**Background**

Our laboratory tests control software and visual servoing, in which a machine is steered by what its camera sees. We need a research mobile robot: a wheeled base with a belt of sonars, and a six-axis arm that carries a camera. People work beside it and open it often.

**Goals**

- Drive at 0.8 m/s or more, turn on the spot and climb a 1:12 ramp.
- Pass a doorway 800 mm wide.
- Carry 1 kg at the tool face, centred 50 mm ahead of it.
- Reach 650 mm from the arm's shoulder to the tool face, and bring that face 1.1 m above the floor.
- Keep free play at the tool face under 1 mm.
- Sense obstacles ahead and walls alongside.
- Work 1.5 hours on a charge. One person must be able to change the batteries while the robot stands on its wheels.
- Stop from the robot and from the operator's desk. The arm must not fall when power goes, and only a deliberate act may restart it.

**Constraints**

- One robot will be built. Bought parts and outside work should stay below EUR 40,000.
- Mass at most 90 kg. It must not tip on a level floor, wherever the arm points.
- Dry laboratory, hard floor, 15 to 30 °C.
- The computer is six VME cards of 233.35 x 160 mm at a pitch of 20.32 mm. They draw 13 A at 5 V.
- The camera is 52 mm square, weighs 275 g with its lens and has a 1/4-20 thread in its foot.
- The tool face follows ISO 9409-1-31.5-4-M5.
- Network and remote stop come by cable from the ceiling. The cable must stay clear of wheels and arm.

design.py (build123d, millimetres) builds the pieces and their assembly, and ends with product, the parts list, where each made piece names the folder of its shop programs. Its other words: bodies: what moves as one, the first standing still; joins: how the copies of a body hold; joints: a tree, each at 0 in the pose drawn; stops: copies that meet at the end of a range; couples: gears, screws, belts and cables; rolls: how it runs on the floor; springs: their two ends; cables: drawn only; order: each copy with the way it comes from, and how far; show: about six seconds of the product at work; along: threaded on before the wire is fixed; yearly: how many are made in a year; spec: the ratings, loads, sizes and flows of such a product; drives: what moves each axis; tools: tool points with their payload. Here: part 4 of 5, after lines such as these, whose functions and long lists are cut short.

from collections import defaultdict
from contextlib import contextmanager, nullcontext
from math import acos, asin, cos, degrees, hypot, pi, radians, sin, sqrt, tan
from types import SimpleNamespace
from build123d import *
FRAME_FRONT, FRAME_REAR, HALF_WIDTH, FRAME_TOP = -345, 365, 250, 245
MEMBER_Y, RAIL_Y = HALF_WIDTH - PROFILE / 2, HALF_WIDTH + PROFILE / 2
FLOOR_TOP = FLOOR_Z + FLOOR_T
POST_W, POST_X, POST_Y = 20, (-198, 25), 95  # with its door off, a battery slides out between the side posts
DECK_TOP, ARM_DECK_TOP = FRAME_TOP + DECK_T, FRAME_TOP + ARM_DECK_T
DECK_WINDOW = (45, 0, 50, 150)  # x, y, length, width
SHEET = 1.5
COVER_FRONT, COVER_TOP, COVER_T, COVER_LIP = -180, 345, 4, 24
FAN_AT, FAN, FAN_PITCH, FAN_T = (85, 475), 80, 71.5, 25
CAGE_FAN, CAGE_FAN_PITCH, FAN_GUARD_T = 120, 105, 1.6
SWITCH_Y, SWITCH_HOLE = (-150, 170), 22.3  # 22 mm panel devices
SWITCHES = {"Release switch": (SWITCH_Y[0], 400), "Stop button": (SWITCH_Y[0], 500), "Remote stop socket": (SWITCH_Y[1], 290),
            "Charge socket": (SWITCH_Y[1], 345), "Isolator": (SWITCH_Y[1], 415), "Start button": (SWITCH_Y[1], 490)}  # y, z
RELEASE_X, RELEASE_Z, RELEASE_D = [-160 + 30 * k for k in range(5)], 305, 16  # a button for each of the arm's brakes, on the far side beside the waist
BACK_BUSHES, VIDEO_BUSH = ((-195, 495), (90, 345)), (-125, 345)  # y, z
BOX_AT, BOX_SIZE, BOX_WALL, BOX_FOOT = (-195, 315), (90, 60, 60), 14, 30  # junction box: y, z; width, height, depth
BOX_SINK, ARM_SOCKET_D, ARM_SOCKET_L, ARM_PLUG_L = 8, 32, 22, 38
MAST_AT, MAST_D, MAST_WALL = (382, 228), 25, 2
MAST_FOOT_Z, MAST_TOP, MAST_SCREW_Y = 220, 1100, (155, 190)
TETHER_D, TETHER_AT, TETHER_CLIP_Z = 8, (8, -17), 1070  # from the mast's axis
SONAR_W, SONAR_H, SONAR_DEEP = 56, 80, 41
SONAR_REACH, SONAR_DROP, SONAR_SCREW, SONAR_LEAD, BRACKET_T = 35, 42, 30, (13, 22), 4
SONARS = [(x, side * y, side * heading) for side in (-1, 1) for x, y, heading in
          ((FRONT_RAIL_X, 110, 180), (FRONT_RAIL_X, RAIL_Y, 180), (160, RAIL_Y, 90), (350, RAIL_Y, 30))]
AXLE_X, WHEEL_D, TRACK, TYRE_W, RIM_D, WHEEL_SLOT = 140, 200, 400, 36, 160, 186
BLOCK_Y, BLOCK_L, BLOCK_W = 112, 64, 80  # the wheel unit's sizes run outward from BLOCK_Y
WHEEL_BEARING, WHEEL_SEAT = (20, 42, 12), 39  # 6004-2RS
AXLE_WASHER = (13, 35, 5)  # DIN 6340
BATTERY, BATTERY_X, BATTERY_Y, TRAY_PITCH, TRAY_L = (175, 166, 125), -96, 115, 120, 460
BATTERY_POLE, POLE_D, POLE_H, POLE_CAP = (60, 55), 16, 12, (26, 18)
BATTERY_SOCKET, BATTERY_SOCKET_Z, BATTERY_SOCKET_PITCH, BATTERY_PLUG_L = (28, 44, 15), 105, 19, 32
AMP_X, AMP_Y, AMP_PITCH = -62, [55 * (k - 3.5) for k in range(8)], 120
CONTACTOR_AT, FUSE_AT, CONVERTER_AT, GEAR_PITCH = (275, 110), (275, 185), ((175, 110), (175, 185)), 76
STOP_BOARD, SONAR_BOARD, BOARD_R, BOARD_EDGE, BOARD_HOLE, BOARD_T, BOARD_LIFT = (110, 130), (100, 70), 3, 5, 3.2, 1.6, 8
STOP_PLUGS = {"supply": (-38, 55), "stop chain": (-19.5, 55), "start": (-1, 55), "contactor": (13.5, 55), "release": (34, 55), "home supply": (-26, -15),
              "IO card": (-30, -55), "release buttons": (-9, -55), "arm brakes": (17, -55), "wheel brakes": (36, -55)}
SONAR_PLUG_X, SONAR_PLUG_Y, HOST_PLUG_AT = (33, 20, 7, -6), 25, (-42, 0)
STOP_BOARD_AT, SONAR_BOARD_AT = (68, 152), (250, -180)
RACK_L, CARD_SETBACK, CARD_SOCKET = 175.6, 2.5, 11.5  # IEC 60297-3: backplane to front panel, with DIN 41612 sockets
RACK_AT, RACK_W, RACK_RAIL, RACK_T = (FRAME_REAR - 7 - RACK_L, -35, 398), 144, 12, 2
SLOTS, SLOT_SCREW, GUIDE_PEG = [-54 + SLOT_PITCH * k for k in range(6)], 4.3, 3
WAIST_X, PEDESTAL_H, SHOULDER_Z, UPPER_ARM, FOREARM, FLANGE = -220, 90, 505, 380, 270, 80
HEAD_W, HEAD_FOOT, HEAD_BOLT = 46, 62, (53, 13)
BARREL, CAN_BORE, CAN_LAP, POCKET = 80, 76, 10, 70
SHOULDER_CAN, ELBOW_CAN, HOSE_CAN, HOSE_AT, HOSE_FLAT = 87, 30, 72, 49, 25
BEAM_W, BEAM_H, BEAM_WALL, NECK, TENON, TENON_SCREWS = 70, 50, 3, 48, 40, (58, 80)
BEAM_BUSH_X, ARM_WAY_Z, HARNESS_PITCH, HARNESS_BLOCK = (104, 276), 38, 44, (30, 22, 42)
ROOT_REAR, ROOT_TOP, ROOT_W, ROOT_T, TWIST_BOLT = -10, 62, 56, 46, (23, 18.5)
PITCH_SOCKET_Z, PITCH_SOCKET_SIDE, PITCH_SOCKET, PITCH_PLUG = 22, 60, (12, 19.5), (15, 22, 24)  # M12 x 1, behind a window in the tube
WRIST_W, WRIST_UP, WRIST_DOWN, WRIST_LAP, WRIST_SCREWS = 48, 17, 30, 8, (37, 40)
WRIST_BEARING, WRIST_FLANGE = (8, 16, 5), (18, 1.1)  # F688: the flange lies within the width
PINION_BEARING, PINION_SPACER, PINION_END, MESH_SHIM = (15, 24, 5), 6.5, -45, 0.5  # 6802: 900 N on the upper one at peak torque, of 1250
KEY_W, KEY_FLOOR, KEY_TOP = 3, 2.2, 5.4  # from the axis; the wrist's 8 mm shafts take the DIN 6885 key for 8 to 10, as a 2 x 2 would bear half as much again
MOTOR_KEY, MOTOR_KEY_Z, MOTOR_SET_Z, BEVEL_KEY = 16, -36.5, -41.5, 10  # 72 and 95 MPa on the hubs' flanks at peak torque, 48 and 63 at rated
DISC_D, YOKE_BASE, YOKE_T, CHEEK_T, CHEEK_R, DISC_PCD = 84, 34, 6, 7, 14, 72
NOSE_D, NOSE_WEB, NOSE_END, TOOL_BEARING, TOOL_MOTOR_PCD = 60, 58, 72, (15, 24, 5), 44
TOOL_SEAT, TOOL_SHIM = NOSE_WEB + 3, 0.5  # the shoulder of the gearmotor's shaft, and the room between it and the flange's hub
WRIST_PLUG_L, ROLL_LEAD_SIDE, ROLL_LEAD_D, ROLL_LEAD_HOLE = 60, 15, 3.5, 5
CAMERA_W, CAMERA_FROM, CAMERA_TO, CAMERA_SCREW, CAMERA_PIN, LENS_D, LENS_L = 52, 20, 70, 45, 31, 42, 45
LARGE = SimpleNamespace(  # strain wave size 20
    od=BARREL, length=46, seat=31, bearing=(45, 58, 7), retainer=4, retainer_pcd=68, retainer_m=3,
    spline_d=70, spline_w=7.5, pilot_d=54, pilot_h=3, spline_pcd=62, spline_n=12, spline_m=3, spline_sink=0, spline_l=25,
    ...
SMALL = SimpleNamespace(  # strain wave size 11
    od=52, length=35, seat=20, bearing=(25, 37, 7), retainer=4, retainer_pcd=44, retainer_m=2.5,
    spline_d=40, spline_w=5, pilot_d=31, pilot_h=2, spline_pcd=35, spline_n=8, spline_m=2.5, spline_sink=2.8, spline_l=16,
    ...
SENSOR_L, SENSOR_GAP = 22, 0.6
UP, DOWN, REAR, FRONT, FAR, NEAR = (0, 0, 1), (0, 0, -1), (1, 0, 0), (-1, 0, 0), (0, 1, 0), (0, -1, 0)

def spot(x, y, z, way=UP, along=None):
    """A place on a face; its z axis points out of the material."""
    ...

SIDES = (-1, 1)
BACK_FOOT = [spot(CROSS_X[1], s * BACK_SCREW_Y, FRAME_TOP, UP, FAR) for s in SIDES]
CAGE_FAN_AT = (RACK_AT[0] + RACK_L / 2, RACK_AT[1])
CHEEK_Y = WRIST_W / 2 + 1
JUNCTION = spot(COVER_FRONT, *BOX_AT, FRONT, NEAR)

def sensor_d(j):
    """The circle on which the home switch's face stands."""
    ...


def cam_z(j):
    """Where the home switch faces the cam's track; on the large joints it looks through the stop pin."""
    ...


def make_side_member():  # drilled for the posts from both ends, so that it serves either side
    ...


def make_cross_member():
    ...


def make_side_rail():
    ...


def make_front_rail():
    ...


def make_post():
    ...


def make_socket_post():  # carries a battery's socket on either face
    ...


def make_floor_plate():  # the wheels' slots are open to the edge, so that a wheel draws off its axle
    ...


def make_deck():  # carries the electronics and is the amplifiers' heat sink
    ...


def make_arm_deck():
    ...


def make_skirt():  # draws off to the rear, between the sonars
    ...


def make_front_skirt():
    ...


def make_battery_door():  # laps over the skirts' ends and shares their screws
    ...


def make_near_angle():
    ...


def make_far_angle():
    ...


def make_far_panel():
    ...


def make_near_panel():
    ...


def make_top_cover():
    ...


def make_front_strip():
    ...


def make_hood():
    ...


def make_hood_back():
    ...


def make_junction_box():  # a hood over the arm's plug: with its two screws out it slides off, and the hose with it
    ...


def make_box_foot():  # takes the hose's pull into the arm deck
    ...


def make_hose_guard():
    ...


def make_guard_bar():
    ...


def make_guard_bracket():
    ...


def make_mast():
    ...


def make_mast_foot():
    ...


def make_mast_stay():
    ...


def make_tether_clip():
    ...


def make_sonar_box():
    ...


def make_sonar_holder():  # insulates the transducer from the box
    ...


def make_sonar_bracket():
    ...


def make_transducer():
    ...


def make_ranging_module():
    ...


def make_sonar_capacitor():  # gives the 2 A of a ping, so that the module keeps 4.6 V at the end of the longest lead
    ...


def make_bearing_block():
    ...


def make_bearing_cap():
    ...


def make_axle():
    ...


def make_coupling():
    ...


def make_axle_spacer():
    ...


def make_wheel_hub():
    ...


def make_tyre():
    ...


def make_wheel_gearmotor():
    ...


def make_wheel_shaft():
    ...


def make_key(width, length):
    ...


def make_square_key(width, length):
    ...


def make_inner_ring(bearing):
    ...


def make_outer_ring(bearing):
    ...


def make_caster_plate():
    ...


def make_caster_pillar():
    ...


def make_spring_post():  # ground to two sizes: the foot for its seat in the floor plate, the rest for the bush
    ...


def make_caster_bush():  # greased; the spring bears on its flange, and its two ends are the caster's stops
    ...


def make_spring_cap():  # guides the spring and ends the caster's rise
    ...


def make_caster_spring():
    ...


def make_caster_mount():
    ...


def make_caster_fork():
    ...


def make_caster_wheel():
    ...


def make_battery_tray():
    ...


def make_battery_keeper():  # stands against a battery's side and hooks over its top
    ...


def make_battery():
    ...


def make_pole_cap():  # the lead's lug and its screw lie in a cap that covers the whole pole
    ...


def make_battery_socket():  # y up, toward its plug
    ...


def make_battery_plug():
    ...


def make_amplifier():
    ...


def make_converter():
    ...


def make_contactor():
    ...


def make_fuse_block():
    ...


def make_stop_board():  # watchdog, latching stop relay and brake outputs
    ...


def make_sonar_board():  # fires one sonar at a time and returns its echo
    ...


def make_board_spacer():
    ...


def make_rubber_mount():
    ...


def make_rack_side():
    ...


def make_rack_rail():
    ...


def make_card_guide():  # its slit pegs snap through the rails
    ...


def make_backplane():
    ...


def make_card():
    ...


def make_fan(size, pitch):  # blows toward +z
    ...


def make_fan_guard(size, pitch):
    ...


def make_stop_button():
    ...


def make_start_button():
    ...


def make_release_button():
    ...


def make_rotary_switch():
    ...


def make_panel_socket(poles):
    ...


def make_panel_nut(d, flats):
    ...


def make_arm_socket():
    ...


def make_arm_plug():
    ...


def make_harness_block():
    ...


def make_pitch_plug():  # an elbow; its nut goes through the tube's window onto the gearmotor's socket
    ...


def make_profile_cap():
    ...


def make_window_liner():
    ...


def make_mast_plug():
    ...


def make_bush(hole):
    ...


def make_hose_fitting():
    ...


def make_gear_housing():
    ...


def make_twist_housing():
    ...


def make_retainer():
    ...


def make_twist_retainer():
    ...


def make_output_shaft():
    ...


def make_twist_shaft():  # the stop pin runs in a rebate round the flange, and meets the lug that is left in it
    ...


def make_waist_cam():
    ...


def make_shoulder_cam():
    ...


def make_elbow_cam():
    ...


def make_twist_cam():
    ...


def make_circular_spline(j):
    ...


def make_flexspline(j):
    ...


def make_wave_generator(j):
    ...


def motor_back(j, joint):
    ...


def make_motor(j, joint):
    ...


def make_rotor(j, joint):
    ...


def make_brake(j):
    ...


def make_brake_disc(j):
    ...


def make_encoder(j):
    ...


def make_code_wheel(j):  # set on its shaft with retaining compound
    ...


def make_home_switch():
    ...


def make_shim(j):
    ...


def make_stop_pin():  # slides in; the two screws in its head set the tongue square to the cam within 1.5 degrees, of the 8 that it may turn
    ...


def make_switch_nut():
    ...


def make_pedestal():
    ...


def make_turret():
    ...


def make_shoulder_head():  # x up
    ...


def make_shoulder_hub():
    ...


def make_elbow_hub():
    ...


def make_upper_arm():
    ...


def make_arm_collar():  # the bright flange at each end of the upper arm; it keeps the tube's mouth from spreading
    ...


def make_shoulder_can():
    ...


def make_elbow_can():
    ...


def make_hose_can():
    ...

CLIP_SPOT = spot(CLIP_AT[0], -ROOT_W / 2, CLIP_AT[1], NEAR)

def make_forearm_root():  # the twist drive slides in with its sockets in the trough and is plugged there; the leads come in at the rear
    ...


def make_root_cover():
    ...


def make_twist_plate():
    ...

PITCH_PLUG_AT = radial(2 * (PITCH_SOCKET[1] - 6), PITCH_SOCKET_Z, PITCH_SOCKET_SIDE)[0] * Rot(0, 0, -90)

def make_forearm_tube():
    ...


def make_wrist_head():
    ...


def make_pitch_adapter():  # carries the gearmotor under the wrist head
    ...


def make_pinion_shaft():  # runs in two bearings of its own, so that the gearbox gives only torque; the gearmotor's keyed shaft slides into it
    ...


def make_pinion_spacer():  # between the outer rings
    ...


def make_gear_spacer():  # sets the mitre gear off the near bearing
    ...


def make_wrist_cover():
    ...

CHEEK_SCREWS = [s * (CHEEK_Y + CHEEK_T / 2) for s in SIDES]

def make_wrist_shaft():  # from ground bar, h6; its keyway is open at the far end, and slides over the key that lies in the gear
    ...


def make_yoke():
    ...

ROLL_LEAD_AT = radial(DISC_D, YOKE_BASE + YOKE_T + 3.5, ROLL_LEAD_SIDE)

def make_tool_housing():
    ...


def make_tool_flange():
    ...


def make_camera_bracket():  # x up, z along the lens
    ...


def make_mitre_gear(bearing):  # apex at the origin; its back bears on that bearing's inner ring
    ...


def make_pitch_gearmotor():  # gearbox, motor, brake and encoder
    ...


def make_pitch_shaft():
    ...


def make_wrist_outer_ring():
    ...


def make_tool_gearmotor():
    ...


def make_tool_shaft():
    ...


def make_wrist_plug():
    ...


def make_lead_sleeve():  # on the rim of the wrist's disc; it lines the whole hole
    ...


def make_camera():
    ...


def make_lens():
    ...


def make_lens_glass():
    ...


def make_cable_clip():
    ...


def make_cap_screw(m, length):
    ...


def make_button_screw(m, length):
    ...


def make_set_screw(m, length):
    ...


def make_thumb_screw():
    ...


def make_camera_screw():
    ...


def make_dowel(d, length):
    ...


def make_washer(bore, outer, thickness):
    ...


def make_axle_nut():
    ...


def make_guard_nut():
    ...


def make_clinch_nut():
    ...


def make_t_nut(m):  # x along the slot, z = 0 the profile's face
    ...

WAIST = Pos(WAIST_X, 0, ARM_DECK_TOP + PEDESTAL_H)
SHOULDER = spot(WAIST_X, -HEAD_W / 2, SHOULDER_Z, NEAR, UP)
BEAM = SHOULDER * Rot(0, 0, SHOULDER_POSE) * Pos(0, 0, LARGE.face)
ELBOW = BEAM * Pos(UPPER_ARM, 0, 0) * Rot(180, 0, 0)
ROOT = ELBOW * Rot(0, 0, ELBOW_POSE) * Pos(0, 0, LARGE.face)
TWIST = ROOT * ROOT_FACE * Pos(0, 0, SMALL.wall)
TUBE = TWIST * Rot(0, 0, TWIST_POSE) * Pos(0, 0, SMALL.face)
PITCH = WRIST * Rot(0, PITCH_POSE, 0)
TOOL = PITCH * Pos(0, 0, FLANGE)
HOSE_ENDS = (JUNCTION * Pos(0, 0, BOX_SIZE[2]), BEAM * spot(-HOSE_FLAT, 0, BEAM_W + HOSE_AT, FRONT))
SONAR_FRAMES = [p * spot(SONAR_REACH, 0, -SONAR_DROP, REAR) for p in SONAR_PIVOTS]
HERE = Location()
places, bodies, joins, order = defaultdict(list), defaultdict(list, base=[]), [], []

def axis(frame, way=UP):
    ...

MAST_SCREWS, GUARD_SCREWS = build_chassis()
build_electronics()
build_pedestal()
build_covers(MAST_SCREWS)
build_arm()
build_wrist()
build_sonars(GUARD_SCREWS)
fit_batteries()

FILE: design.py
# ---------------------------------------------------------------- wiring
# 24 V, 40 A: each battery -> 50 A fuse on its plus pole -> its plug and socket, behind which the two are joined in series -> main fuse (fuse block) -> isolator
#   -> fuse block's bus; the charge socket has its own 10 A fuse. Every circuit returns to the fuse block's return bar, and that to the near battery's socket.
# 24 V drives, 30 A: bus -> contactor -> supply bus of the eight amplifiers (6 A, 12 A peak each, limited to each motor's own peak, and at the wheels to the rated 7 N m); 6 mm2.
# 24 V controls, 3 A: bus -> both fans and the stop board (J1) -> 0.25 A fuse (J10) -> slots 3 and 4 of the backplane -> the six home switches.
# Stop: the release switch at rest (J8), the stop button and the remote stop (J2) and the watchdog relay lie in series with a relay that holds
#   itself and feeds the contactor's coil (J3). When any opens, the drives lose their supply and all seven brakes close. Only the start button (J6)
#   closes it again, and only if the contactor's mirror contact shows that it has opened. The IO card (J5) reads the chain and the relay.
#   The remote stop is a second button at the operator's desk, on a pair in the tether.
# Brakes, 35 W: arm (J4, a pole each for waist, shoulder, elbow, twist and pitch) and wheels (J7) each have a relay that the IO card closes once the amplifiers
#   hold. Both coils lie behind the holding relay, so they drop with it whatever the computer does.
# Release: the stop button's second contact feeds the release switch. Turned one way it frees the wheels. Turned the other way it frees nothing, but makes the five
#   buttons beside the waist live (J9); each frees one joint while it is held, and the other hand bears the arm (55 N at the wrist at most).
# 5 V, 15 A: logic converter -> backplane -> cards and encoders; the sonar board fuses its ranging modules at 1.25 A, and each has its own capacitor for the ping.
# +-12 V, 1 A: camera converter -> backplane and arm socket.
# Axes: slot 3 has wheels, waist and shoulder, slot 4 elbow, twist, pitch and roll. Each amplifier has its own lead (command, enable, fault) to the card on which its
#   encoder and home switch end. When a card reads a fault, the processor stops the heartbeat and the watchdog stops the robot.
# Motors: amplifiers 1 and 8 -> wheels; 2 -> waist; 3 to 7 -> arm socket -> three leads in the hose -> harness block in the shoulder hub -> the same three in the arm.
#   They take 45 of the 48 poles, with two for each side of the shoulder's and the elbow's motor, and the coax.
#   Shoulder, 7 mm: 2 x 1 mm2 for 6 A, 12 peak; ten thin cores for brake, encoder and home switch. Elbow, 7 mm: the same, for 3 A, 9 peak.
#   Wrist, 10 mm: 6 x 0.35 mm2 for three motors of 1.1 A, 3 peak at most; twenty thin cores and the coax. At the clip it parts into the leads to twist, pitch and roll;
#   only the camera's pair and coax go on in its sleeve.
# Camera: coax -> arm socket -> white lead -> frame grabber. Sonars: one four-core lead each -> sonar board -> IO card. Grey cables have two or more cores.
cables = []
BLACK_WIRE, RED_WIRE, GREY_WIRE, PALE_WIRE = "black rubber", "red rubber", "grey rubber", "#e2dcc8 rubber"
CAMERA_LOOP = [(142, 47, 741), (190, 87, 689), (179, 135, 659), (146, 163, 679), (148, 160, 751), (147, 154, 771), (145, 139, 790)]  # 540 long; the wrist draws its ends 347 apart
ROLL_LEAD_TURN = [(-21, -23, -32), (-13, -25, -12), (-13, -25, 0), (-11, -21, 10), (-6.5, -12.5, 14), (-2, -3.5, 10)]  # from the tip of the wrist plug
HARNESS = {"wrist": (10, 0, 3.9), "shoulder": (7, -3.6, -4.1), "elbow": (7, 3.6, -4.1)}  # diameter, and place in the hose fitting's bore of 18
AXIS_SLOTS = {3: (0, 1, 2, 7), 4: (3, 4, 5, 6)}  # the amplifiers of each axis card


def points(body, frame, *coordinates):
    return [(body, (frame * Pos(*c)).position) for c in coordinates]


def fixed(*coordinates):
    return points("base", HERE, *coordinates)


def laid(corners, radius):
    """Straight runs between corners, which are rounded."""
    ends = [p for _, p in corners]
    runs = [b - a for a, b in zip(ends, ends[1:])]
    wants = [0, *(radius * tan(radians(a.get_angle(b)) / 2) for a, b in zip(runs, runs[1:])), 0]
    shares = [min(1, 0.98 * run.length / max(a + b, 0.01)) for run, a, b in zip(runs, wants, wants[1:])]
    through = [[corners[0][0], ends[0], runs[0].normalized()]]
    for k in range(1, len(runs)):
        back = wants[k] * min(shares[k - 1], shares[k])
        through += [[corners[k][0], ends[k] + run.normalized() * (s * back), run.normalized()] for run, s in ((runs[k - 1], -1), (runs[k], 1))]
    return through + [[corners[-1][0], ends[-1], runs[-1].normalized()]]


def cable(d, finish, corners, bend=4):
    cables.append({"d": d, "finish": finish, "through": [[body, tuple(p), tuple(w)] for body, p, w in laid(corners, bend * d)]})


def loop(d, finish, spots, start, end):
    """A free, smooth length through spots, which leaves along start and arrives along end."""
    ends = [p for _, p in spots]
    ways = [Vector(start), *(((b - a).normalized() + (c - b).normalized()).normalized() for a, b, c in zip(ends, ends[1:], ends[2:])), Vector(end)]
    for tip, beside, chord in ((0, 1, ends[1] - ends[0]), (-1, -2, ends[-1] - ends[-2])):
        if chord.normalized().dot(ways[tip]) > 0.9999:  # straight in a fitting or clip
            ways[beside] = ways[tip]
    cables.append({"d": d, "finish": finish, "through": [[body, tuple(p), tuple(w)] for (body, p), w in zip(spots, ways)]})


def around(r, *stations):
    """Corners of a tail that runs round a motor; a station is (degrees, z)."""
    return [(r * cos(radians(a)), r * sin(radians(a)), z) for a, z in stations]


def stop_plug(name, rise, dx=0):
    """The start of a lead: up from its plug on the stop board."""
    x, y = STOP_BOARD_AT[0] + STOP_PLUGS[name][0] + dx, STOP_BOARD_AT[1] + STOP_PLUGS[name][1]
    return (x, y, DECK_TOP + BOARD_LIFT + 13), (x, y, rise)


def to_switch(name, dy=0):
    """The end of a lead: straight into the back of a device on the hood's back."""
    (y, z), x = SWITCHES[name], FRAME_REAR - (30 if "socket" in name else 42)
    return (x - 30, y + dy, z), (x, y + dy, z)


def to_slot(k, z):
    """The end of a lead: on the backplane, behind the lower socket of a card."""
    x, y = RACK_AT[0] - 3, RACK_AT[1] + SLOTS[k] + 5.5
    return (x - 35, y, z), (x, y, z)


def to_arm_socket(dy, dz):
    x, y, z = COVER_FRONT + ARM_SOCKET_L, BOX_AT[0] + dy, BOX_AT[1] + dz
    return (x + 12, y, z), (x, y, z)


def wire_power():
    (fx, fy), (cx, cy), fuses, studs = FUSE_AT, CONTACTOR_AT, DECK_TOP + 33, DECK_TOP + 60
    cap, pole = BATTERY_X + BATTERY_POLE[0] + POLE_CAP[0] / 2, FLOOR_TOP + SHEET + BATTERY[2] + POLE_H
    x, socket, inner, outer = POST_X[1] - (POST_W + BATTERY_SOCKET[2]) / 2, BATTERY_SOCKET_Z - BATTERY_SOCKET[1] / 2, MEMBER_Y - 7, MEMBER_Y + 7
    for s in SIDES:
        for k, finish in zip(SIDES, (BLACK_WIRE, RED_WIRE)):
            y, contact, z = s * BATTERY_Y + k * BATTERY_POLE[1], s * MEMBER_Y + 7 * k, pole + 9 + 4 * k * s
            cable(6, finish, fixed((cap, y, z), (x, y, z), (x, contact, z), (x, contact, socket + BATTERY_SOCKET[1] + BATTERY_PLUG_L)))
    low = FLOOR_TOP + 4
    cable(6, RED_WIRE, fixed((x, -inner, socket), (x, -inner, low + 7), (x, inner, low + 7), (x, inner, socket)), 3.3)
    cable(6, RED_WIRE, fixed((x, outer, socket), (x, outer, low), (x, 150, low), (56, 52, low), (56, 52, 318), (135, 60, 335), (135, fy + 18, 335), (fx - 21, fy, 335), (fx - 21, fy, fuses)))
    cable(6, BLACK_WIRE, fixed((x, -outer, socket), (x, -outer, low), (x, -100, low), (56, 29, low), (56, 29, 300), (128, 46, 322), (128, 142, 322), (fx - 7, 142, 322),
                               (fx - 7, 142, DECK_TOP + 14), (fx - 7, fy - 17, DECK_TOP + 14)))
    cable(6, RED_WIRE, fixed((fx - 7, fy, fuses), (fx - 7, fy, SWITCHES["Isolator"][1] - 25), *to_switch("Isolator", 4)))
    cable(6, RED_WIRE, fixed((cx + 16, cy, studs), (cx + 16, cy, 360), *to_switch("Isolator", -4)))
    cable(6, GREY_WIRE, fixed((fx + 21, fy, fuses), (fx + 21, fy, 305), *to_switch("Charge socket")), 3.2)
    cable(6, RED_WIRE, fixed((cx + 16, cy + 6, studs - 4), (cx + 16, 145, studs - 4), (fx + 7, fy, 315), (fx + 7, fy, fuses)), 3)
    bus = AMP_X + 56
    cable(6, RED_WIRE, fixed((cx - 16, cy, studs), (cx - 16, cy, 365), (190, 236, 365), (120, 236, 284), (bus, 236, 280), (bus, AMP_Y[0], 280)), 3.5)
    cable(6, BLACK_WIRE, fixed((fx - 21, fy + 17, DECK_TOP + 16), (fx - 21, 228, DECK_TOP + 16), (bus, 228, 273), (bus, AMP_Y[0], 273)), 3.5)
    for (vx, vy), z in zip(CONVERTER_AT, (300, 298)):
        cable(4, GREY_WIRE, fixed((fx - 30, fy - 12 + (vy - 110) / 5, DECK_TOP + 14), (vx + 52, fy - 12 + (vy - 110) / 5, DECK_TOP + 14), (vx + 52, vy - 20, z + 8), (vx + 15, vy - 20, z + 8), (vx + 15, vy - 20, DECK_TOP + 42)))
    for k, ((vx, vy), d) in enumerate(zip(CONVERTER_AT, (7, 5))):
        y, z = RACK_AT[1] + 48 - 16 * k, RACK_AT[2] - 52
        cable(d, GREY_WIRE, fixed((vx - 15, vy - 20, DECK_TOP + 42), (vx - 15, vy - 20, z + 7 * k), (140 - 10 * k, 55, z + 7 * k), (140 - 10 * k, y, z), (RACK_AT[0] - 13, y, z)), 3.2)
    for finish, x, z in ((RED_WIRE, FRAME_REAR - 14, DECK_TOP + 14), (BLACK_WIRE, FRAME_REAR - 11, DECK_TOP + 10)):
        cable(2, finish, fixed((x, FAN_AT[0] + 20, FAN_AT[1] - 40), (x, 140, 380), (x, 140, 290), (fx + 50, fy - 8, z), (fx + 30, fy - 8, z)))
    for finish, k in ((RED_WIRE, 0), (BLACK_WIRE, 3)):
        cable(2, finish, fixed((CAGE_FAN_AT[0] - CAGE_FAN / 2, 10 + k, 232), (62, 10 + k, 232), (62, 10 + k, 296), (135, 70 + k, 296), (236 - k, 70 + k, 296), (236 - k, 145, 296),
                               (fx - 23 - k, 150, DECK_TOP + 12), (fx - 23 - k, fy - 17, DECK_TOP + 12)))


def wire_stop():
    (fx, fy), (cx, cy) = FUSE_AT, CONTACTOR_AT
    cable(4, GREY_WIRE, fixed(*stop_plug("supply", 300), (70, 222, 300), (fx + 46, 218, 300), (fx + 46, fy + 8, DECK_TOP + 14), (fx + 30, fy + 8, DECK_TOP + 14)), 3.5)
    cable(4, GREY_WIRE, fixed(*stop_plug("stop chain", 320, -4), (120, 100, 420), (150, SWITCH_Y[0], 480), *to_switch("Stop button")))
    cable(4, GREY_WIRE, fixed(*stop_plug("stop chain", 308, 4), (80, 226, 308), (fx + 30, 226, 308), *to_switch("Remote stop socket")))
    cable(4, GREY_WIRE, fixed(*stop_plug("start", 320), (110, 207, 380), (200, SWITCH_Y[1], 480), *to_switch("Start button")))
    cable(4, GREY_WIRE, fixed(*stop_plug("release", 320), (140, 100, 400), (155, SWITCH_Y[0], 400), *to_switch("Release switch")))
    cable(4, GREY_WIRE, fixed(*stop_plug("contactor", 305), (135, 147, 305), (cx, 155, 305), (cx, 155, DECK_TOP + 26), (cx, cy + 28, DECK_TOP + 26)), 3.5)
    cable(4, GREY_WIRE, fixed(*stop_plug("IO card", 326), (75, 84, 326), (115, 70, 385), *to_slot(5, 368)))
    for k, slot in enumerate(AXIS_SLOTS):
        cable(2.5, GREY_WIRE, fixed(*stop_plug("home supply", 326, 4 * k - 2), (80, 122 + 4 * k, 326), (112 + 4 * k, 70, 358), (120 + 4 * k, 20, 368), *to_slot(slot, 368)))
    back, split = HALF_WIDTH - 22, (RELEASE_X[-1] + 30, HALF_WIDTH - 34, RELEASE_Z)
    cable(4.5, GREY_WIRE, fixed(*stop_plug("release buttons", RELEASE_Z), (30, 190, RELEASE_Z), (10, *split[1:]), split))
    for k, x in enumerate(RELEASE_X):
        z = RELEASE_Z + 2.1 * (k - 2)
        cable(2, GREY_WIRE, fixed(split, (split[0] - 14, split[1], z), (x, split[1], z), (x, back, z)))


def wire_base():
    bus, window = AMP_X + 53, DECK_WINDOW[0]
    for slot, amps in AXIS_SLOTS.items():
        for k, amp in enumerate(amps):
            x, y, z = 84 + 5 * abs(amp - 3.5), AMP_Y[amp] - 5, 308 + 5 * k
            (_, end, _), last = to_slot(slot, z)
            cable(4, GREY_WIRE, fixed((bus, y, 314), *([(x, y, 314), (x, end, z)] if abs(y - end) > 40 else [(70, y, 314), (120, end, z)]), last))
    # wheels: motor, brake, encoder
    y, top, low = BLOCK_Y - 70, WHEEL_D / 2 + 42, WHEEL_D
    for s, amp in zip(SIDES, (AMP_Y[0], AMP_Y[-1])):
        def to_wheel(dx, dy, rise):
            return (window - dx, s * (y + dy), rise), (window - dx, s * (y + dy), low - dx), (AXLE_X + 9 - dx, s * (y + dy), low - dx), (AXLE_X + 9 - dx, s * (y + dy), top)

        cable(7, BLACK_WIRE, fixed((bus, amp, 296), (window - 13, amp, 296), *to_wheel(13, 0, 296)), 3.5)
        cable(3, GREY_WIRE, fixed(*stop_plug("wheel brakes", 288 - 2 * s, -2 * s), (66, 66 + 2 * s, 288 - 2 * s), *to_wheel(5, 6, 288 - 2 * s)))
        cable(4, GREY_WIRE, fixed(*to_wheel(5, -5, 280)[::-1], *to_slot(3, 298 + 6 * s)))
    # waist: motor, brake, encoder, home switch
    tail, under = WAIST.position.Z + motor_back(LARGE, "waist"), 230
    x, y = WAIST_X + 28.5 * cos(radians(LARGE.motor_socket)), 28.5 * sin(radians(LARGE.motor_socket))
    cable(4, BLACK_WIRE, fixed((bus, AMP_Y[1], 288), (26, AMP_Y[1], 288), (26, y, 284), (26, y, under), (x, y, under), (x, y, tail + 2)), 3.5)
    cable(3, GREY_WIRE, fixed(*stop_plug("arm brakes", 296, 2), (window + 3, 62, 296), (window + 3, 6, 296), (window + 3, 6, under), (WAIST_X + 25.5, 6, under), (WAIST_X + 25.5, 0, tail - LARGE.brake[1] + 1)))
    cable(4, GREY_WIRE, fixed((WAIST_X, 0, tail - LARGE.brake[1] - LARGE.encoder[1] - 4), (WAIST_X, -8, under), (window, -8, under), (window, -8, 280), *to_slot(3, 298)))
    sensor = sensor_d(LARGE) / 2 + SENSOR_L
    cable(2, GREY_WIRE, points("base", WAIST, (sensor, 0, cam_z(LARGE)), (58, 0, cam_z(LARGE)), (58, 0, -60), (34, 0, -60), (34, 0, -112)) + fixed((WAIST_X + 60, -6, under)))
    # to the arm socket, over the amplifiers: five motors, camera supply, brakes; beside them: encoders and home switches, video
    over = COVER_TOP - 14

    def lane(k):
        x, y = bus + 17 + 4.2 * k, BOX_AT[0] + 8.4 - 4.2 * k
        return x, [(x, y, over), (AMP_X - 58, y, over)]

    for k, amp in enumerate(AMP_Y[2:7]):
        x, run = lane(k)
        cable(4, BLACK_WIRE, fixed((bus, amp, 296), (x, amp, 296), (x, amp, over), *run, *to_arm_socket(8.4 - 4.2 * k, 7)), 3.5)
    (x, run), (vx, vy) = lane(5), CONVERTER_AT[1]
    cable(3, GREY_WIRE, fixed((vx, vy - 20, DECK_TOP + 42), (vx, vy - 20, 365), (120, 120, 365), (70, 20, over + 4), (x, -20, over), *run, *to_arm_socket(-3, 1)))
    x, run = lane(6)
    cable(4, GREY_WIRE, fixed(*stop_plug("arm brakes", 310, -2), (48, 70, over - 6), (x, -40, over), *run, *to_arm_socket(-9, 1)))
    cable(6, GREY_WIRE, fixed(*to_slot(4, 292)[::-1], (130, -25, 270), (125, -90, 280), (110, -228, 300), (AMP_X - 55, -228, 300), *to_arm_socket(-4, -7)), 3.5)
    cable(4, GREY_WIRE, fixed(*to_slot(3, 336)[::-1], (125, -90, 310), (105, -228, 309), (AMP_X - 55, -228, 309), *to_arm_socket(-9, -4)), 3.5)
    y, z = VIDEO_BUSH
    cable(7, "white rubber", fixed((FRAME_REAR, y, z), (110, y, z - 10), (80, -228, 322), (AMP_X - 50, -228, 322), *to_arm_socket(5, -5)), 3.5)
    for d, u, v in HARNESS.values():
        cable(d, BLACK_WIRE, points("base", JUNCTION, (u, v, ARM_PLUG_L), (u, v, BOX_SIZE[2] + 14)))
    sx, sy, _ = Vector(SONAR_BOARD_AT) + HOST_PLUG_AT
    cable(5, GREY_WIRE, fixed((sx, sy, DECK_TOP + BOARD_LIFT + 11), (sx, sy, 310), (145, sy + 30, 329), *to_slot(5, 329)))
    # behind the hood: a lead between two cards, the video lead, and the tether with the remote stop's pair
    socket, way = RACK_AT[0] + RACK_L + 12, RACK_AT[1] + 6.5
    loop(7, PALE_WIRE, fixed((socket, way + SLOTS[4], 460), (410, way + 35, 462), (455, -10, 455), (455, -70, 450), (405, way - 30, 445), (socket, way + SLOTS[2], 440)), REAR, FRONT)
    loop(7, "white rubber", fixed((socket, way + SLOTS[1], 462), (400, -75, 464), (452, -110, 460), (455, -165, 440), (435, -155, 380), (398, y, z + 5), (FRAME_REAR, y, z)), REAR, FRONT)
    (mx, my), (tx, ty) = MAST_AT, TETHER_AT
    cable(TETHER_D, BLACK_WIRE, fixed((socket, way + SLOTS[0], 335), (410, way + SLOTS[0], 335), (425, 100, 290), (mx + 10, my - 25, 380), (mx + 10, my - 25, 560),
                                      (mx + tx, my + ty, 700), (mx + tx, my + ty, MAST_TOP)), 6)
    y, z = SWITCHES["Remote stop socket"]
    cable(4, BLACK_WIRE, fixed((FRAME_REAR, y, z), (mx + 14, y, z), (mx + 10, my - 25, 380), (mx + 10, my - 25, 420)))


def wire_sonars():
    sx, sy = SONAR_BOARD_AT
    plug = DECK_TOP + BOARD_LIFT + 11
    u, w = SONAR_LEAD
    for k, ((x, y, _), frame) in enumerate(zip(SONARS, SONAR_FRAMES)):
        s, lane = (1 if y > 0 else -1), k % 4
        by, bz = BACK_BUSHES[s > 0]
        path = points("base", frame, (u, 10, 14), (u, 10, w), (u, SONAR_H / 2 + 34, w))
        edge, low = s * (HALF_WIDTH + 3), FRAME_TOP + 9 + 3 * lane
        if lane == 0:
            path += fixed((x + 3, s * 135, FRAME_TOP + 12), (x + 20, s * 235, FRAME_TOP + 12), (x + 70, edge, low))
        elif lane == 1 and s > 0:
            path += fixed((x - 42, 278, 330), (x - 18, 282, 353), (x + 12, 282, 354), (x + 40, 282, 330), (x + 58, 280, 295), (x + 68, 272, 268), (x + 100, edge, low))
        elif lane == 1:
            path += fixed((x + 45, s * 292, FRAME_TOP + 25), (-238, s * 312, 155), (-80, s * 290, 145), (60, s * 290, 190), (110, s * 286, low + 8), (135, edge, low))
        elif lane == 2:
            path += fixed((x + 5, s * 275, FRAME_TOP + 45), (x + 50, edge, low))
        if lane < 3:
            path += fixed((FRAME_REAR - 25, edge, low))
        rise, under, dy = FRAME_REAR + 8 + 3 * lane, BACK_FOOT[0].position.X - 16 + 3 * lane, 3.2 * (lane - 1.5)
        if s < 0:
            path += fixed((rise, edge, 310), (rise + 5, edge + 8, bz - 40), (rise + 16, by + dy, bz), (FRAME_REAR - 30, by + dy, bz), (sx + SONAR_PLUG_X[lane], sy - SONAR_PLUG_Y, 340), (sx + SONAR_PLUG_X[lane], sy - SONAR_PLUG_Y, plug))
        else:
            path += fixed((rise + 28, edge, 290), (rise + 40, 190, 285), (rise + 20, by + dy, bz), (under, by + dy, bz), (under, 75, DECK_TOP + 6), (under, -165, DECK_TOP + 6), (under - 10, -160, 305),
                          (sx + SONAR_PLUG_X[lane], sy + SONAR_PLUG_Y, 310), (sx + SONAR_PLUG_X[lane], sy + SONAR_PLUG_Y, plug))
        cable(2.5, BLACK_WIRE if lane == 3 else PALE_WIRE, path, 6)


def wire_arm():
    low, high = (end * Pos(0, 0, 14) for end in HOSE_ENDS)
    loop(28, "#0c0c0e plastic", points("base", low, (0, 0, 0), (0, 0, 30)) + fixed((-402, -235, 338), (-504, -254, 362), (-571, -202, 385))
         + points("turret", HERE, (-562, -127, 410), (-483, -103, 440), (-393, -140, 460)) + points("upper arm", high, (0, 0, 30), (0, 0, 0)), axis(low), axis(high, DOWN))
    mouth, face, top = BEAM_W + HOSE_AT, HARNESS_BLOCK[1] / 2, LARGE.out_floor + HARNESS_BLOCK[2]
    shoulder_bush, elbow_bush = BEAM_BUSH_X
    for d, y, v in HARNESS.values():  # the thickest takes the outside of the bend
        cable(d, BLACK_WIRE, points("upper arm", BEAM, (-HOSE_FLAT - 14, y, mouth + v), (9.4 + v, y, mouth + v), (9.4 + v, y, mouth - 33), (1.5 + v, y, top + 7), (1.5 + v, y, top)), 3.03)

    def from_block(name, x):
        _, y, v = HARNESS[name]
        return points("upper arm", BEAM, (face, y, ARM_WAY_Z + v), (x, y, ARM_WAY_Z + v))

    # shoulder drive: the lead parts in the can's bush; its tails go half round the motor, long enough to be plugged with the can off
    tail, encoder, entry, split = motor_back(LARGE, "shoulder"), LARGE.brake[1] + LARGE.encoder[1] + 4, -HEAD_W - SHOULDER_CAN / 2, BARREL / 2 + 2
    cable(7, BLACK_WIRE, from_block("shoulder", shoulder_bush) + points("upper arm", BEAM, (shoulder_bush, 0, -40))
          + points("turret", SHOULDER, (25, -56, -25), (62, -48, entry + 4), (72, 0, entry), (split, 0, entry)), 3.1)
    cable(4.5, BLACK_WIRE, points("turret", SHOULDER, (split, 1, entry), (29, 1, entry), *around(30, (-35, entry), (-62, tail - 8), (-88, tail - 2), (-115, tail + 4), (-143, tail + 8))), 3.1)
    cable(2.5, GREY_WIRE, points("turret", SHOULDER, (split, 2, entry + 2), (27, 2, entry + 2), *around(26, *((a, tail - 9.5) for a in (40, 75, 110, 145, 172)))))
    cable(3, GREY_WIRE, points("turret", SHOULDER, (split, 1, entry - 2), (27, 1, entry - 2), (27, 0, tail - 44), (0, 0, tail - 44), (0, 0, tail - encoder)), 3.3)
    sensor = sensor_d(LARGE) / 2 + SENSOR_L
    cable(2, PALE_WIRE, points("turret", SHOULDER, (sensor, 0, cam_z(LARGE)), (58, 0, cam_z(LARGE)), (44, 0, -10), (44, 0, -55), (54, 0, entry + 5)))
    # elbow drive: the lead parts in the hub's tenon
    tail, split, way = motor_back(LARGE, "elbow"), (4 - NECK - TENON, 0, -ARM_WAY_Z), -ARM_WAY_Z - 5
    cable(7, BLACK_WIRE, from_block("elbow", 120) + points("upper arm", BEAM, (170, 10, ARM_WAY_Z), (elbow_bush - 18, 10, ARM_WAY_Z), (elbow_bush + 10, 0, ARM_WAY_Z)) + points("upper arm", ELBOW, split))
    cable(4.5, BLACK_WIRE, points("upper arm", ELBOW, split, (-60, -6, -ARM_WAY_Z), (-31, -7, -ARM_WAY_Z), *around(30, (150, tail + 21), (122, tail + 18), (94, tail + 14), (65, tail + 10), (37, tail + 8))), 3.1)
    cable(2.5, GREY_WIRE, points("upper arm", ELBOW, split, (-60, 0, way), (-30, 0, way), (-30, 0, tail - 8), *around(26, *((a, tail - 9.5) for a in (215, 250, 285, 320, 352)))))
    cable(3, GREY_WIRE, points("upper arm", ELBOW, split, (-60, 4, way), (-30, 5, way), (-30, 5, tail - encoder + 2), (-3, 3.5, tail - encoder + 2)), 3.3)
    cable(2, PALE_WIRE, points("upper arm", ELBOW, (sensor, 0, cam_z(LARGE)), (62, 0, cam_z(LARGE)), (38, -32, 14), (0, -48, 10), (-45, -30, 10))
          + points("upper arm", BEAM, (elbow_bush + 7.5, 0, -16), (elbow_bush + 7.5, 0, ARM_WAY_Z), (elbow_bush + 18, 0, ARM_WAY_Z)))
    # the loops across elbow and wrist
    clip = ROOT * CLIP_SPOT * Pos(0, 13, 8.5)
    along = axis(ROOT, REAR)
    cable(10, BLACK_WIRE, from_block("wrist", elbow_bush - 2) + points("upper arm", BEAM, (elbow_bush - 2, 0, 0)), 3.1)
    loop(10, BLACK_WIRE, points("upper arm", BEAM, (elbow_bush - 2, 0, 0)) + points("upper arm", HERE, (40, -61, 607), (99, -13, 590))
         + points("forearm", HERE, (90, 46, 594), (86, 61, 629)) + points("forearm", clip, (-8, 0, 0), (8, 0, 0)), axis(BEAM, DOWN), along)
    socket = TOOL * spot(-CAMERA_W / 2 - 9, 19, CAMERA_FROM + 22, FRONT)
    loop(10, BLACK_WIRE, points("forearm", clip, (8, 0, 0)) + points("forearm", HERE, *CAMERA_LOOP[:4]) + points("wrist", HERE, *CAMERA_LOOP[4:6]) + points("yoke", HERE, *CAMERA_LOOP[6:])
         + points("camera", socket, (0, 0, 0)), along, axis(socket, DOWN))
    # twist drive: the lead goes round behind the forearm's root, and its three tails into the trough
    split, tail = (ROOT_REAR - 12, 0, ROOT_T / 2 + 9), motor_back(SMALL, "twist")
    cable(5, BLACK_WIRE, points("forearm", clip, (-8, 0, 0)) + points("forearm", ROOT, (ROOT_REAR - 29, -ROOT_W / 2 - 8.5, ROOT_T), (ROOT_REAR - 29, *split[1:]), split), 3.1)
    mouth = ROOT_REAR + 2 - ROOT_TOP - SMALL.wall
    for d, finish, r, angle, z in ((3, BLACK_WIRE, 18.5, SMALL.motor_socket, tail + 4), (2.5, GREY_WIRE, 14.7, SMALL.brake_socket, tail - 7), (3, GREY_WIRE, 0, 0, tail - SMALL.brake[1] - SMALL.encoder[1] - 4)):
        cable(d, finish, points("forearm", ROOT, split, (split[0] + 4, *split[1:])) + points("forearm", TWIST, *around(r, (angle, mouth), (angle, z))), 3.3)
    sensor = sensor_d(SMALL) / 2 + SENSOR_L
    cable(2, PALE_WIRE, points("forearm", TWIST, (sensor, 0, cam_z(SMALL)), (51, 0, cam_z(SMALL)), (25, 34, 8), (-25, 34, 6)) + points("forearm", clip, (14, 0, 0)))
    # pitch and roll: slack loops that wind round the forearm as it twists
    _, height, reach = PITCH_PLUG
    plug = TUBE * PITCH_PLUG_AT * spot(reach, 0, height, REAR)
    loop(5, BLACK_WIRE, points("forearm", clip, (8, 0, 0)) + points("forearm", TWIST, (-30, 43, 3), (-7, 62, -6), (22, 65, -18), (39, 49, -2), (27, 33, 24)) + points("wrist", plug, (0, 0, 0)), along, axis(plug, DOWN))
    plug = PITCH * spot(0, CHEEK_SCREWS[1], -CHEEK_R - WRIST_PLUG_L, DOWN)
    coil = points("wrist", TUBE * Rot(0, 0, PITCH_SOCKET_SIDE) * spot(30, -42, 74, REAR), *around(14, *((240 - 45 * k, 1.2 * k) for k in range(11))))
    loop(ROLL_LEAD_D, PALE_WIRE, points("forearm", clip, (8, 0, 0)) + points("forearm", TWIST, (-24, 33, 16), (0, 45, 36)) + points("wrist", TUBE, (18, 48, 22), (31, 20, 51)) + coil + points("wrist", TUBE, (46, 38, 110))
         + points("yoke", plug, *ROLL_LEAD_TURN, (0, 0, 0)), along, axis(plug, DOWN))
    cable(ROLL_LEAD_D, PALE_WIRE, points("yoke", PITCH, (0, CHEEK_SCREWS[1] + 3.5, -CHEEK_R - 6), (0, 46, -CHEEK_R - 6), (52, 32, 18)) + points("yoke", PITCH * ROLL_LEAD_AT[0], (0, 0, 20), (0, 0, 19 - DISC_D / 2)), 3.1)


wire_power()
wire_stop()
wire_base()
wire_sonars()
wire_arm()

if __name__ == "__main__":
    def placed(name, shape):
        return [place * shape for place in places[name]]

    assembly = Compound(children=[
        *placed("Floor plate", make_floor_plate()),  # Floor plate
        *placed("Post", make_post()),  # Post
        *placed("Socket post", make_socket_post()),  # Socket post
        *placed("Battery socket", make_battery_socket()),  # Battery socket
        *placed("Bearing block", make_bearing_block()),  # Bearing block
        *placed("Wheel bearing outer", make_outer_ring(WHEEL_BEARING)),  # Wheel bearing outer
        *placed("Wheel bearing inner", make_inner_ring(WHEEL_BEARING)),  # Wheel bearing inner
        *placed("Bearing cap", make_bearing_cap()),  # Bearing cap
        *placed("Axle", make_axle()),  # Axle
        *placed("Coupling", make_coupling()),  # Coupling
        *placed("Axle spacer", make_axle_spacer()),  # Axle spacer
        *placed("Wheel hub", make_wheel_hub()),  # Wheel hub
        *placed("Tyre", make_tyre()),  # Tyre
        *placed("Axle washer", make_washer(*AXLE_WASHER)),  # Axle washer
        *placed("Axle nut", make_axle_nut()),  # Axle nut
        *placed("Wheel gearmotor", make_wheel_gearmotor()),  # Wheel gearmotor
        *placed("Wheel shaft", make_wheel_shaft()),  # Wheel shaft
        *placed("Caster pillar", make_caster_pillar()),  # Caster pillar
        *placed("Caster plate", make_caster_plate()),  # Caster plate
        *placed("Caster mount", make_caster_mount()),  # Caster mount
        *placed("Caster fork", make_caster_fork()),  # Caster fork
        *placed("Caster wheel", make_caster_wheel()),  # Caster wheel
        *placed("Washer M6", make_washer(6.6, 22, 2)),  # Washer M6
        *placed("Spring post", make_spring_post()),  # Spring post
        *placed("Caster bush", make_caster_bush()),  # Caster bush
        *placed("Caster spring", make_caster_spring()),  # Caster spring
        *placed("Spring cap", make_spring_cap()),  # Spring cap
        *placed("Battery tray", make_battery_tray()),  # Battery tray
        *placed("Battery", make_battery()),  # Battery
        *placed("Pole fuse", make_pole_cap()),  # Pole fuse
        *placed("Pole cover", make_pole_cap()),  # Pole cover
        *placed("Battery plug", make_battery_plug()),  # Battery plug
        *placed("Battery keeper", make_battery_keeper()),  # Battery keeper
        *placed("Thumb screw", make_thumb_screw()),  # Thumb screw
        *placed("Cross member", make_cross_member()),  # Cross member
        *placed("Side member", make_side_member()),  # Side member
        *placed("Skirt", make_skirt()),  # Skirt
        *placed("Front skirt", make_front_skirt()),  # Front skirt
        *placed("Battery door", make_battery_door()),  # Battery door
        *placed("Front rail", make_front_rail()),  # Front rail
        *placed("Side rail", make_side_rail()),  # Side rail
        *placed("Profile cap", make_profile_cap()),  # Profile cap
        *placed("Deck", make_deck()),  # Deck
        *placed("Window liner", make_window_liner()),  # Window liner
        *placed("Cage fan", make_fan(CAGE_FAN, CAGE_FAN_PITCH)),  # Cage fan
        *placed("Cage fan guard", make_fan_guard(CAGE_FAN, CAGE_FAN_PITCH)),  # Cage fan guard
        *placed("Near angle", make_near_angle()),  # Near angle
        *placed("Far angle", make_far_angle()),  # Far angle
        *placed("Amplifier", make_amplifier()),  # Amplifier
        *placed("Contactor", make_contactor()),  # Contactor
        *placed("Fuse block", make_fuse_block()),  # Fuse block
        *placed("Logic converter", make_converter()),  # Logic converter
        *placed("Camera converter", make_converter()),  # Camera converter
        *placed("Board spacer", make_board_spacer()),  # Board spacer
        *placed("Stop board", make_stop_board()),  # Stop board
        *placed("Sonar board", make_sonar_board()),  # Sonar board
        *placed("Rubber mount", make_rubber_mount()),  # Rubber mount
        *placed("Rack side", make_rack_side()),  # Rack side
        *placed("Rack rail", make_rack_rail()),  # Rack rail
        *placed("Card guide", make_card_guide()),  # Card guide
        *placed("Backplane", make_backplane()),  # Backplane
        *placed("Processor card", make_card()),  # Processor card
        *placed("Frame grabber card", make_card()),  # Frame grabber card
        *placed("Image card", make_card()),  # Image card
        *placed("Axis card", make_card()),  # Axis card
        *placed("IO card", make_card()),  # IO card
        *placed("Arm deck", make_arm_deck()),  # Arm deck
        *placed("Pedestal", make_pedestal()),  # Pedestal
        *placed("Waist motor", make_motor(LARGE, "waist")),  # Waist motor
        *placed("Waist rotor", make_rotor(LARGE, "waist")),  # Waist rotor
        *placed("Encoder", make_encoder(LARGE)),  # Encoder
        *placed("Code wheel", make_code_wheel(LARGE)),  # Code wheel
        *placed("Waist wave generator", make_wave_generator(LARGE)),  # Waist wave generator
        *placed("Waist circular spline", make_circular_spline(LARGE)),  # Waist circular spline
        *placed("Gear housing", make_gear_housing()),  # Gear housing
        *placed("Bearing outer", make_outer_ring(LARGE.bearing)),  # Bearing outer
        *placed("Bearing inner", make_inner_ring(LARGE.bearing)),  # Bearing inner
        *placed("Retainer", make_retainer()),  # Retainer
        *placed("Bearing shim", make_shim(LARGE)),  # Bearing shim
        *placed("Output shaft", make_output_shaft()),  # Output shaft
        *placed("Waist cam", make_waist_cam()),  # Waist cam
        *placed("Waist flexspline", make_flexspline(LARGE)),  # Waist flexspline
        *placed("Home switch", make_home_switch()),  # Home switch
        *placed("Switch nut", make_switch_nut()),  # Switch nut
        *placed("Stop pin", make_stop_pin()),  # Stop pin
        *placed("Hood back", make_hood_back()),  # Hood back
        *placed("Clinch nut", make_clinch_nut()),  # Clinch nut
        *placed("Mast stay", make_mast_stay()),  # Mast stay
        *placed("Fan", make_fan(FAN, FAN_PITCH)),  # Fan
        *placed("Fan guard", make_fan_guard(FAN, FAN_PITCH)),  # Fan guard
        *placed("Guard nut", make_guard_nut()),  # Guard nut
        *placed("Charge socket", make_panel_socket(3)),  # Charge socket
        *placed("Panel nut", make_panel_nut(22, 27)),  # Panel nut
        *placed("Isolator", make_rotary_switch()),  # Isolator
        *placed("Stop button", make_stop_button()),  # Stop button
        *placed("Start button", make_start_button()),  # Start button
        *placed("Release switch", make_rotary_switch()),  # Release switch
        *placed("Remote stop socket", make_panel_socket(4)),  # Remote stop socket
        *placed("Near panel", make_near_panel()),  # Near panel
        *placed("Junction box", make_junction_box()),  # Junction box
        *placed("Box foot", make_box_foot()),  # Box foot
        *placed("Arm socket", make_arm_socket()),  # Arm socket
        *placed("Arm socket nut", make_panel_nut(ARM_SOCKET_D, 38)),  # Arm socket nut
        *placed("Arm plug", make_arm_plug()),  # Arm plug
        *placed("Hose fitting", make_hose_fitting()),  # Hose fitting
        *placed("Far panel", make_far_panel()),  # Far panel

        *placed("Release button", make_release_button()),  # Release button
        *placed("Button nut", make_panel_nut(RELEASE_D, 19)),  # Button nut
        *placed("Front strip", make_front_strip()),  # Front strip
        *placed("Top cover", make_top_cover()),  # Top cover
        *placed("Hood", make_hood()),  # Hood
        *placed("Mast foot", make_mast_foot()),  # Mast foot
        *placed("Mast", make_mast()),  # Mast
        *placed("Tether clip", make_tether_clip()),  # Tether clip
        *placed("Mast plug", make_mast_plug()),  # Mast plug
        *placed("Turret", make_turret()),  # Turret
        *placed("Shoulder head", make_shoulder_head()),  # Shoulder head
        *placed("Shoulder motor", make_motor(LARGE, "shoulder")),  # Shoulder motor
        *placed("Shoulder rotor", make_rotor(LARGE, "shoulder")),  # Shoulder rotor
        *placed("Brake", make_brake(LARGE)),  # Brake
        *placed("Brake disc", make_brake_disc(LARGE)),  # Brake disc
        *placed("Shoulder wave generator", make_wave_generator(LARGE)),  # Shoulder wave generator
        *placed("Shoulder circular spline", make_circular_spline(LARGE)),  # Shoulder circular spline
        *placed("Shoulder cam", make_shoulder_cam()),  # Shoulder cam
        *placed("Shoulder flexspline", make_flexspline(LARGE)),  # Shoulder flexspline
        *placed("Shoulder can", make_shoulder_can()),  # Shoulder can
        *placed("Shoulder hub", make_shoulder_hub()),  # Shoulder hub
        *placed("Upper arm", make_upper_arm()),  # Upper arm
        *placed("Arm collar", make_arm_collar()),  # Arm collar
        *placed("Harness block", make_harness_block()),  # Harness block
        *placed("Elbow hub", make_elbow_hub()),  # Elbow hub
        *placed("Elbow motor", make_motor(LARGE, "elbow")),  # Elbow motor
        *placed("Elbow rotor", make_rotor(LARGE, "elbow")),  # Elbow rotor
        *placed("Elbow wave generator", make_wave_generator(LARGE)),  # Elbow wave generator
        *placed("Elbow circular spline", make_circular_spline(LARGE)),  # Elbow circular spline
        *placed("Elbow cam", make_elbow_cam()),  # Elbow cam
        *placed("Elbow flexspline", make_flexspline(LARGE)),  # Elbow flexspline
        *placed("Elbow can", make_elbow_can()),  # Elbow can
        *placed("Hose can", make_hose_can()),  # Hose can
        *placed("Forearm root", make_forearm_root()),  # Forearm root
        *placed("Root cover", make_root_cover()),  # Root cover
        *placed("Twist plate", make_twist_plate()),  # Twist plate
        *placed("Twist motor", make_motor(SMALL, "twist")),  # Twist motor
        *placed("Twist rotor", make_rotor(SMALL, "twist")),  # Twist rotor
        *placed("Twist brake", make_brake(SMALL)),  # Twist brake
        *placed("Twist brake disc", make_brake_disc(SMALL)),  # Twist brake disc
        *placed("Twist encoder", make_encoder(SMALL)),  # Twist encoder
        *placed("Twist code wheel", make_code_wheel(SMALL)),  # Twist code wheel
        *placed("Twist wave generator", make_wave_generator(SMALL)),  # Twist wave generator
        *placed("Twist circular spline", make_circular_spline(SMALL)),  # Twist circular spline
        *placed("Twist housing", make_twist_housing()),  # Twist housing
        *placed("Twist bearing outer", make_outer_ring(SMALL.bearing)),  # Twist bearing outer
        *placed("Twist bearing inner", make_inner_ring(SMALL.bearing)),  # Twist bearing inner
        *placed("Twist retainer", make_twist_retainer()),  # Twist retainer
        *placed("Twist bearing shim", make_shim(SMALL)),  # Twist bearing shim
        *placed("Twist shaft", make_twist_shaft()),  # Twist shaft
        *placed("Twist cam", make_twist_cam()),  # Twist cam
        *placed("Twist flexspline", make_flexspline(SMALL)),  # Twist flexspline
        *placed("Cable clip", make_cable_clip()),  # Cable clip
        *placed("Forearm tube", make_forearm_tube()),  # Forearm tube
        *placed("Wrist head", make_wrist_head()),  # Wrist head
        *placed("Pitch gearmotor", make_pitch_gearmotor()),  # Pitch gearmotor
        *placed("Pitch shaft", make_pitch_shaft()),  # Pitch shaft
        *placed("Pitch plug", make_pitch_plug()),  # Pitch plug
        *placed("Pitch adapter", make_pitch_adapter()),  # Pitch adapter
        *placed("Pinion shaft", make_pinion_shaft()),  # Pinion shaft
        *placed("Pinion bearing outer", make_outer_ring(PINION_BEARING)),  # Pinion bearing outer
        *placed("Pinion bearing inner", make_inner_ring(PINION_BEARING)),  # Pinion bearing inner
        *placed("Pinion spacer", make_pinion_spacer()),  # Pinion spacer
        *placed("Mesh shim", make_washer(8.1, 17.6, MESH_SHIM)),  # Mesh shim
        *placed("Yoke shim", make_washer(8.1, 10.4, CHEEK_Y - WRIST_W / 2)),  # Yoke shim
        *placed("Mitre pinion", make_mitre_gear(PINION_BEARING)),  # Mitre pinion
        *placed("Wrist bearing outer", make_wrist_outer_ring()),  # Wrist bearing outer
        *placed("Wrist bearing inner", make_inner_ring(WRIST_BEARING)),  # Wrist bearing inner
        *placed("Mitre gear", make_mitre_gear(WRIST_BEARING)),  # Mitre gear
        *placed("Gear spacer", make_gear_spacer()),  # Gear spacer
        *placed("Yoke", make_yoke()),  # Yoke
        *placed("Wrist shaft", make_wrist_shaft()),  # Wrist shaft
        *placed("Wrist cover", make_wrist_cover()),  # Wrist cover
        *placed("Wrist plug", make_wrist_plug()),  # Wrist plug
        *placed("Tool housing", make_tool_housing()),  # Tool housing
        *placed("Lead sleeve", make_lead_sleeve()),  # Lead sleeve
        *placed("Tool bearing outer", make_outer_ring(TOOL_BEARING)),  # Tool bearing outer
        *placed("Tool bearing inner", make_inner_ring(TOOL_BEARING)),  # Tool bearing inner
        *placed("Tool gearmotor", make_tool_gearmotor()),  # Tool gearmotor
        *placed("Tool shaft", make_tool_shaft()),  # Tool shaft
        *placed("Tool shim", make_washer(8.1, 12, TOOL_SHIM)),  # Tool shim
        *placed("Tool flange", make_tool_flange()),  # Tool flange
        *placed("Wide washer M4", make_washer(4.3, 12, 1)),  # Wide washer M4
        *placed("Camera bracket", make_camera_bracket()),  # Camera bracket
        *placed("Camera", make_camera()),  # Camera
        *placed("Camera screw", make_camera_screw()),  # Camera screw
        *placed("Lens", make_lens()),  # Lens
        *placed("Lens glass", make_lens_glass()),  # Lens glass
        *placed("Sonar holder", make_sonar_holder()),  # Sonar holder
        *placed("Transducer", make_transducer()),  # Transducer
        *placed("Ranging module", make_ranging_module()),  # Ranging module
        *placed("Sonar capacitor", make_sonar_capacitor()),  # Sonar capacitor
        *placed("Sonar box", make_sonar_box()),  # Sonar box
        *placed("Sonar bracket", make_sonar_bracket()),  # Sonar bracket
        *placed("Guard bracket", make_guard_bracket()),  # Guard bracket
        *placed("Hose guard", make_hose_guard()),  # Hose guard
        *placed("Guard bar", make_guard_bar()),  # Guard bar
        *placed("Bush 8", make_bush(8)),  # Bush 8
        *placed("Bush 12", make_bush(12)),  # Bush 12
        *placed("Bush 22", make_bush(22)),  # Bush 22
        *placed("Button screw M2.5x6", make_button_screw(2.5, 6)),  # Button screw M2.5x6
        *placed("Button screw M2.5x8", make_button_screw(2.5, 8)),  # Button screw M2.5x8
        *placed("Button screw M3x5", make_button_screw(3, 5)),  # Button screw M3x5
        *placed("Button screw M3x6", make_button_screw(3, 6)),  # Button screw M3x6
        *placed("Button screw M3x8", make_button_screw(3, 8)),  # Button screw M3x8
        *placed("Button screw M4x6", make_button_screw(4, 6)),  # Button screw M4x6
        *placed("Button screw M4x8", make_button_screw(4, 8)),  # Button screw M4x8
        *placed("Button screw M4x10", make_button_screw(4, 10)),  # Button screw M4x10
        *placed("Button screw M4x12", make_button_screw(4, 12)),  # Button screw M4x12
        *placed("Button screw M4x14", make_button_screw(4, 14)),  # Button screw M4x14
        *placed("Button screw M4x35", make_button_screw(4, 35)),  # Button screw M4x35
        *placed("Button screw M5x10", make_button_screw(5, 10)),  # Button screw M5x10
        *placed("Button screw M5x12", make_button_screw(5, 12)),  # Button screw M5x12
        *placed("Button screw M5x14", make_button_screw(5, 14)),  # Button screw M5x14
        *placed("Button screw M5x16", make_button_screw(5, 16)),  # Button screw M5x16
        *placed("Button screw M5x20", make_button_screw(5, 20)),  # Button screw M5x20
        *placed("Button screw M6x10", make_button_screw(6, 10)),  # Button screw M6x10
        *placed("Button screw M6x12", make_button_screw(6, 12)),  # Button screw M6x12
        *placed("Button screw M6x16", make_button_screw(6, 16)),  # Button screw M6x16
        *placed("Button screw M8x20", make_button_screw(8, 20)),  # Button screw M8x20
        *placed("Cap screw M2x8", make_cap_screw(2, 8)),  # Cap screw M2x8
        *placed("Cap screw M2x12", make_cap_screw(2, 12)),  # Cap screw M2x12
        *placed("Cap screw M2x16", make_cap_screw(2, 16)),  # Cap screw M2x16
        *placed("Cap screw M2.5x8", make_cap_screw(2.5, 8)),  # Cap screw M2.5x8
        *placed("Cap screw M2.5x16", make_cap_screw(2.5, 16)),  # Cap screw M2.5x16
        *placed("Cap screw M3x10", make_cap_screw(3, 10)),  # Cap screw M3x10
        *placed("Cap screw M3x12", make_cap_screw(3, 12)),  # Cap screw M3x12
        *placed("Cap screw M3x14", make_cap_screw(3, 14)),  # Cap screw M3x14
        *placed("Cap screw M3x20", make_cap_screw(3, 20)),  # Cap screw M3x20
        *placed("Cap screw M3x25", make_cap_screw(3, 25)),  # Cap screw M3x25
        *placed("Cap screw M4x45", make_cap_screw(4, 45)),  # Cap screw M4x45
        *placed("Cap screw M5x8", make_cap_screw(5, 8)),  # Cap screw M5x8
        *placed("Cap screw M5x12", make_cap_screw(5, 12)),  # Cap screw M5x12
        *placed("Cap screw M5x16", make_cap_screw(5, 16)),  # Cap screw M5x16
        *placed("Cap screw M5x20", make_cap_screw(5, 20)),  # Cap screw M5x20
        *placed("Cap screw M6x20", make_cap_screw(6, 20)),  # Cap screw M6x20
        *placed("Cap screw M6x25", make_cap_screw(6, 25)),  # Cap screw M6x25
        *placed("Cap screw M6x30", make_cap_screw(6, 30)),  # Cap screw M6x30
        *placed("Cap screw M6x90", make_cap_screw(6, 90)),  # Cap screw M6x90
        *placed("Dowel 2.5x8", make_dowel(2.5, 8)),  # Dowel 2.5x8
        *placed("Dowel 2.5x12", make_dowel(2.5, 12)),  # Dowel 2.5x12
        *placed("Dowel 3x8", make_dowel(3, 8)),  # Dowel 3x8
        *placed("Dowel 3x10", make_dowel(3, 10)),  # Dowel 3x10
        *placed("Dowel 3x12", make_dowel(3, 12)),  # Dowel 3x12
        *placed("Dowel 3x16", make_dowel(3, 16)),  # Dowel 3x16
        *placed("Dowel 4x10", make_dowel(4, 10)),  # Dowel 4x10
        *placed("Dowel 4x20", make_dowel(4, 20)),  # Dowel 4x20
        *placed("Dowel 5x10", make_dowel(5, 10)),  # Dowel 5x10
        *placed("Key 2x8", make_key(2, 8)),  # Key 2x8
        *placed("Key 3x10", make_square_key(KEY_W, BEVEL_KEY)),  # Key 3x10
        *placed("Key 3x16", make_key(KEY_W, MOTOR_KEY)),  # Key 3x16
        *placed("Key 5x12", make_key(5, 12)),  # Key 5x12
        *placed("Key 6x14", make_key(6, 14)),  # Key 6x14
        *placed("Set screw M3x4", make_set_screw(3, 4)),  # Set screw M3x4
        *placed("Set screw M3x6", make_set_screw(3, 6)),  # Set screw M3x6
        *placed("Set screw M4x6", make_set_screw(4, 6)),  # Set screw M4x6
        *placed("Set screw M4x10", make_set_screw(4, 10)),  # Set screw M4x10
        *placed("Set screw M5x5", make_set_screw(5, 5)),  # Set screw M5x5
        *placed("T-nut M5", make_t_nut(5)),  # T-nut M5
        *placed("T-nut M6", make_t_nut(6)),  # T-nut M6
    ])

# ---------------------------------------------------------------- parts list
ALU, BENT_ALU, DRAWN_ALU, STEEL = "aluminium 6061-T6", "aluminium 5052-H32", "aluminium 6063-T6", "steel C45"
TOUGH_STEEL, BRONZE = "alloy steel 42CrMo4", "phosphor bronze"
BLACK, BLUE = "#131317 paint", "#1463c8 paint"
ANODISED = "#141418 anodised"
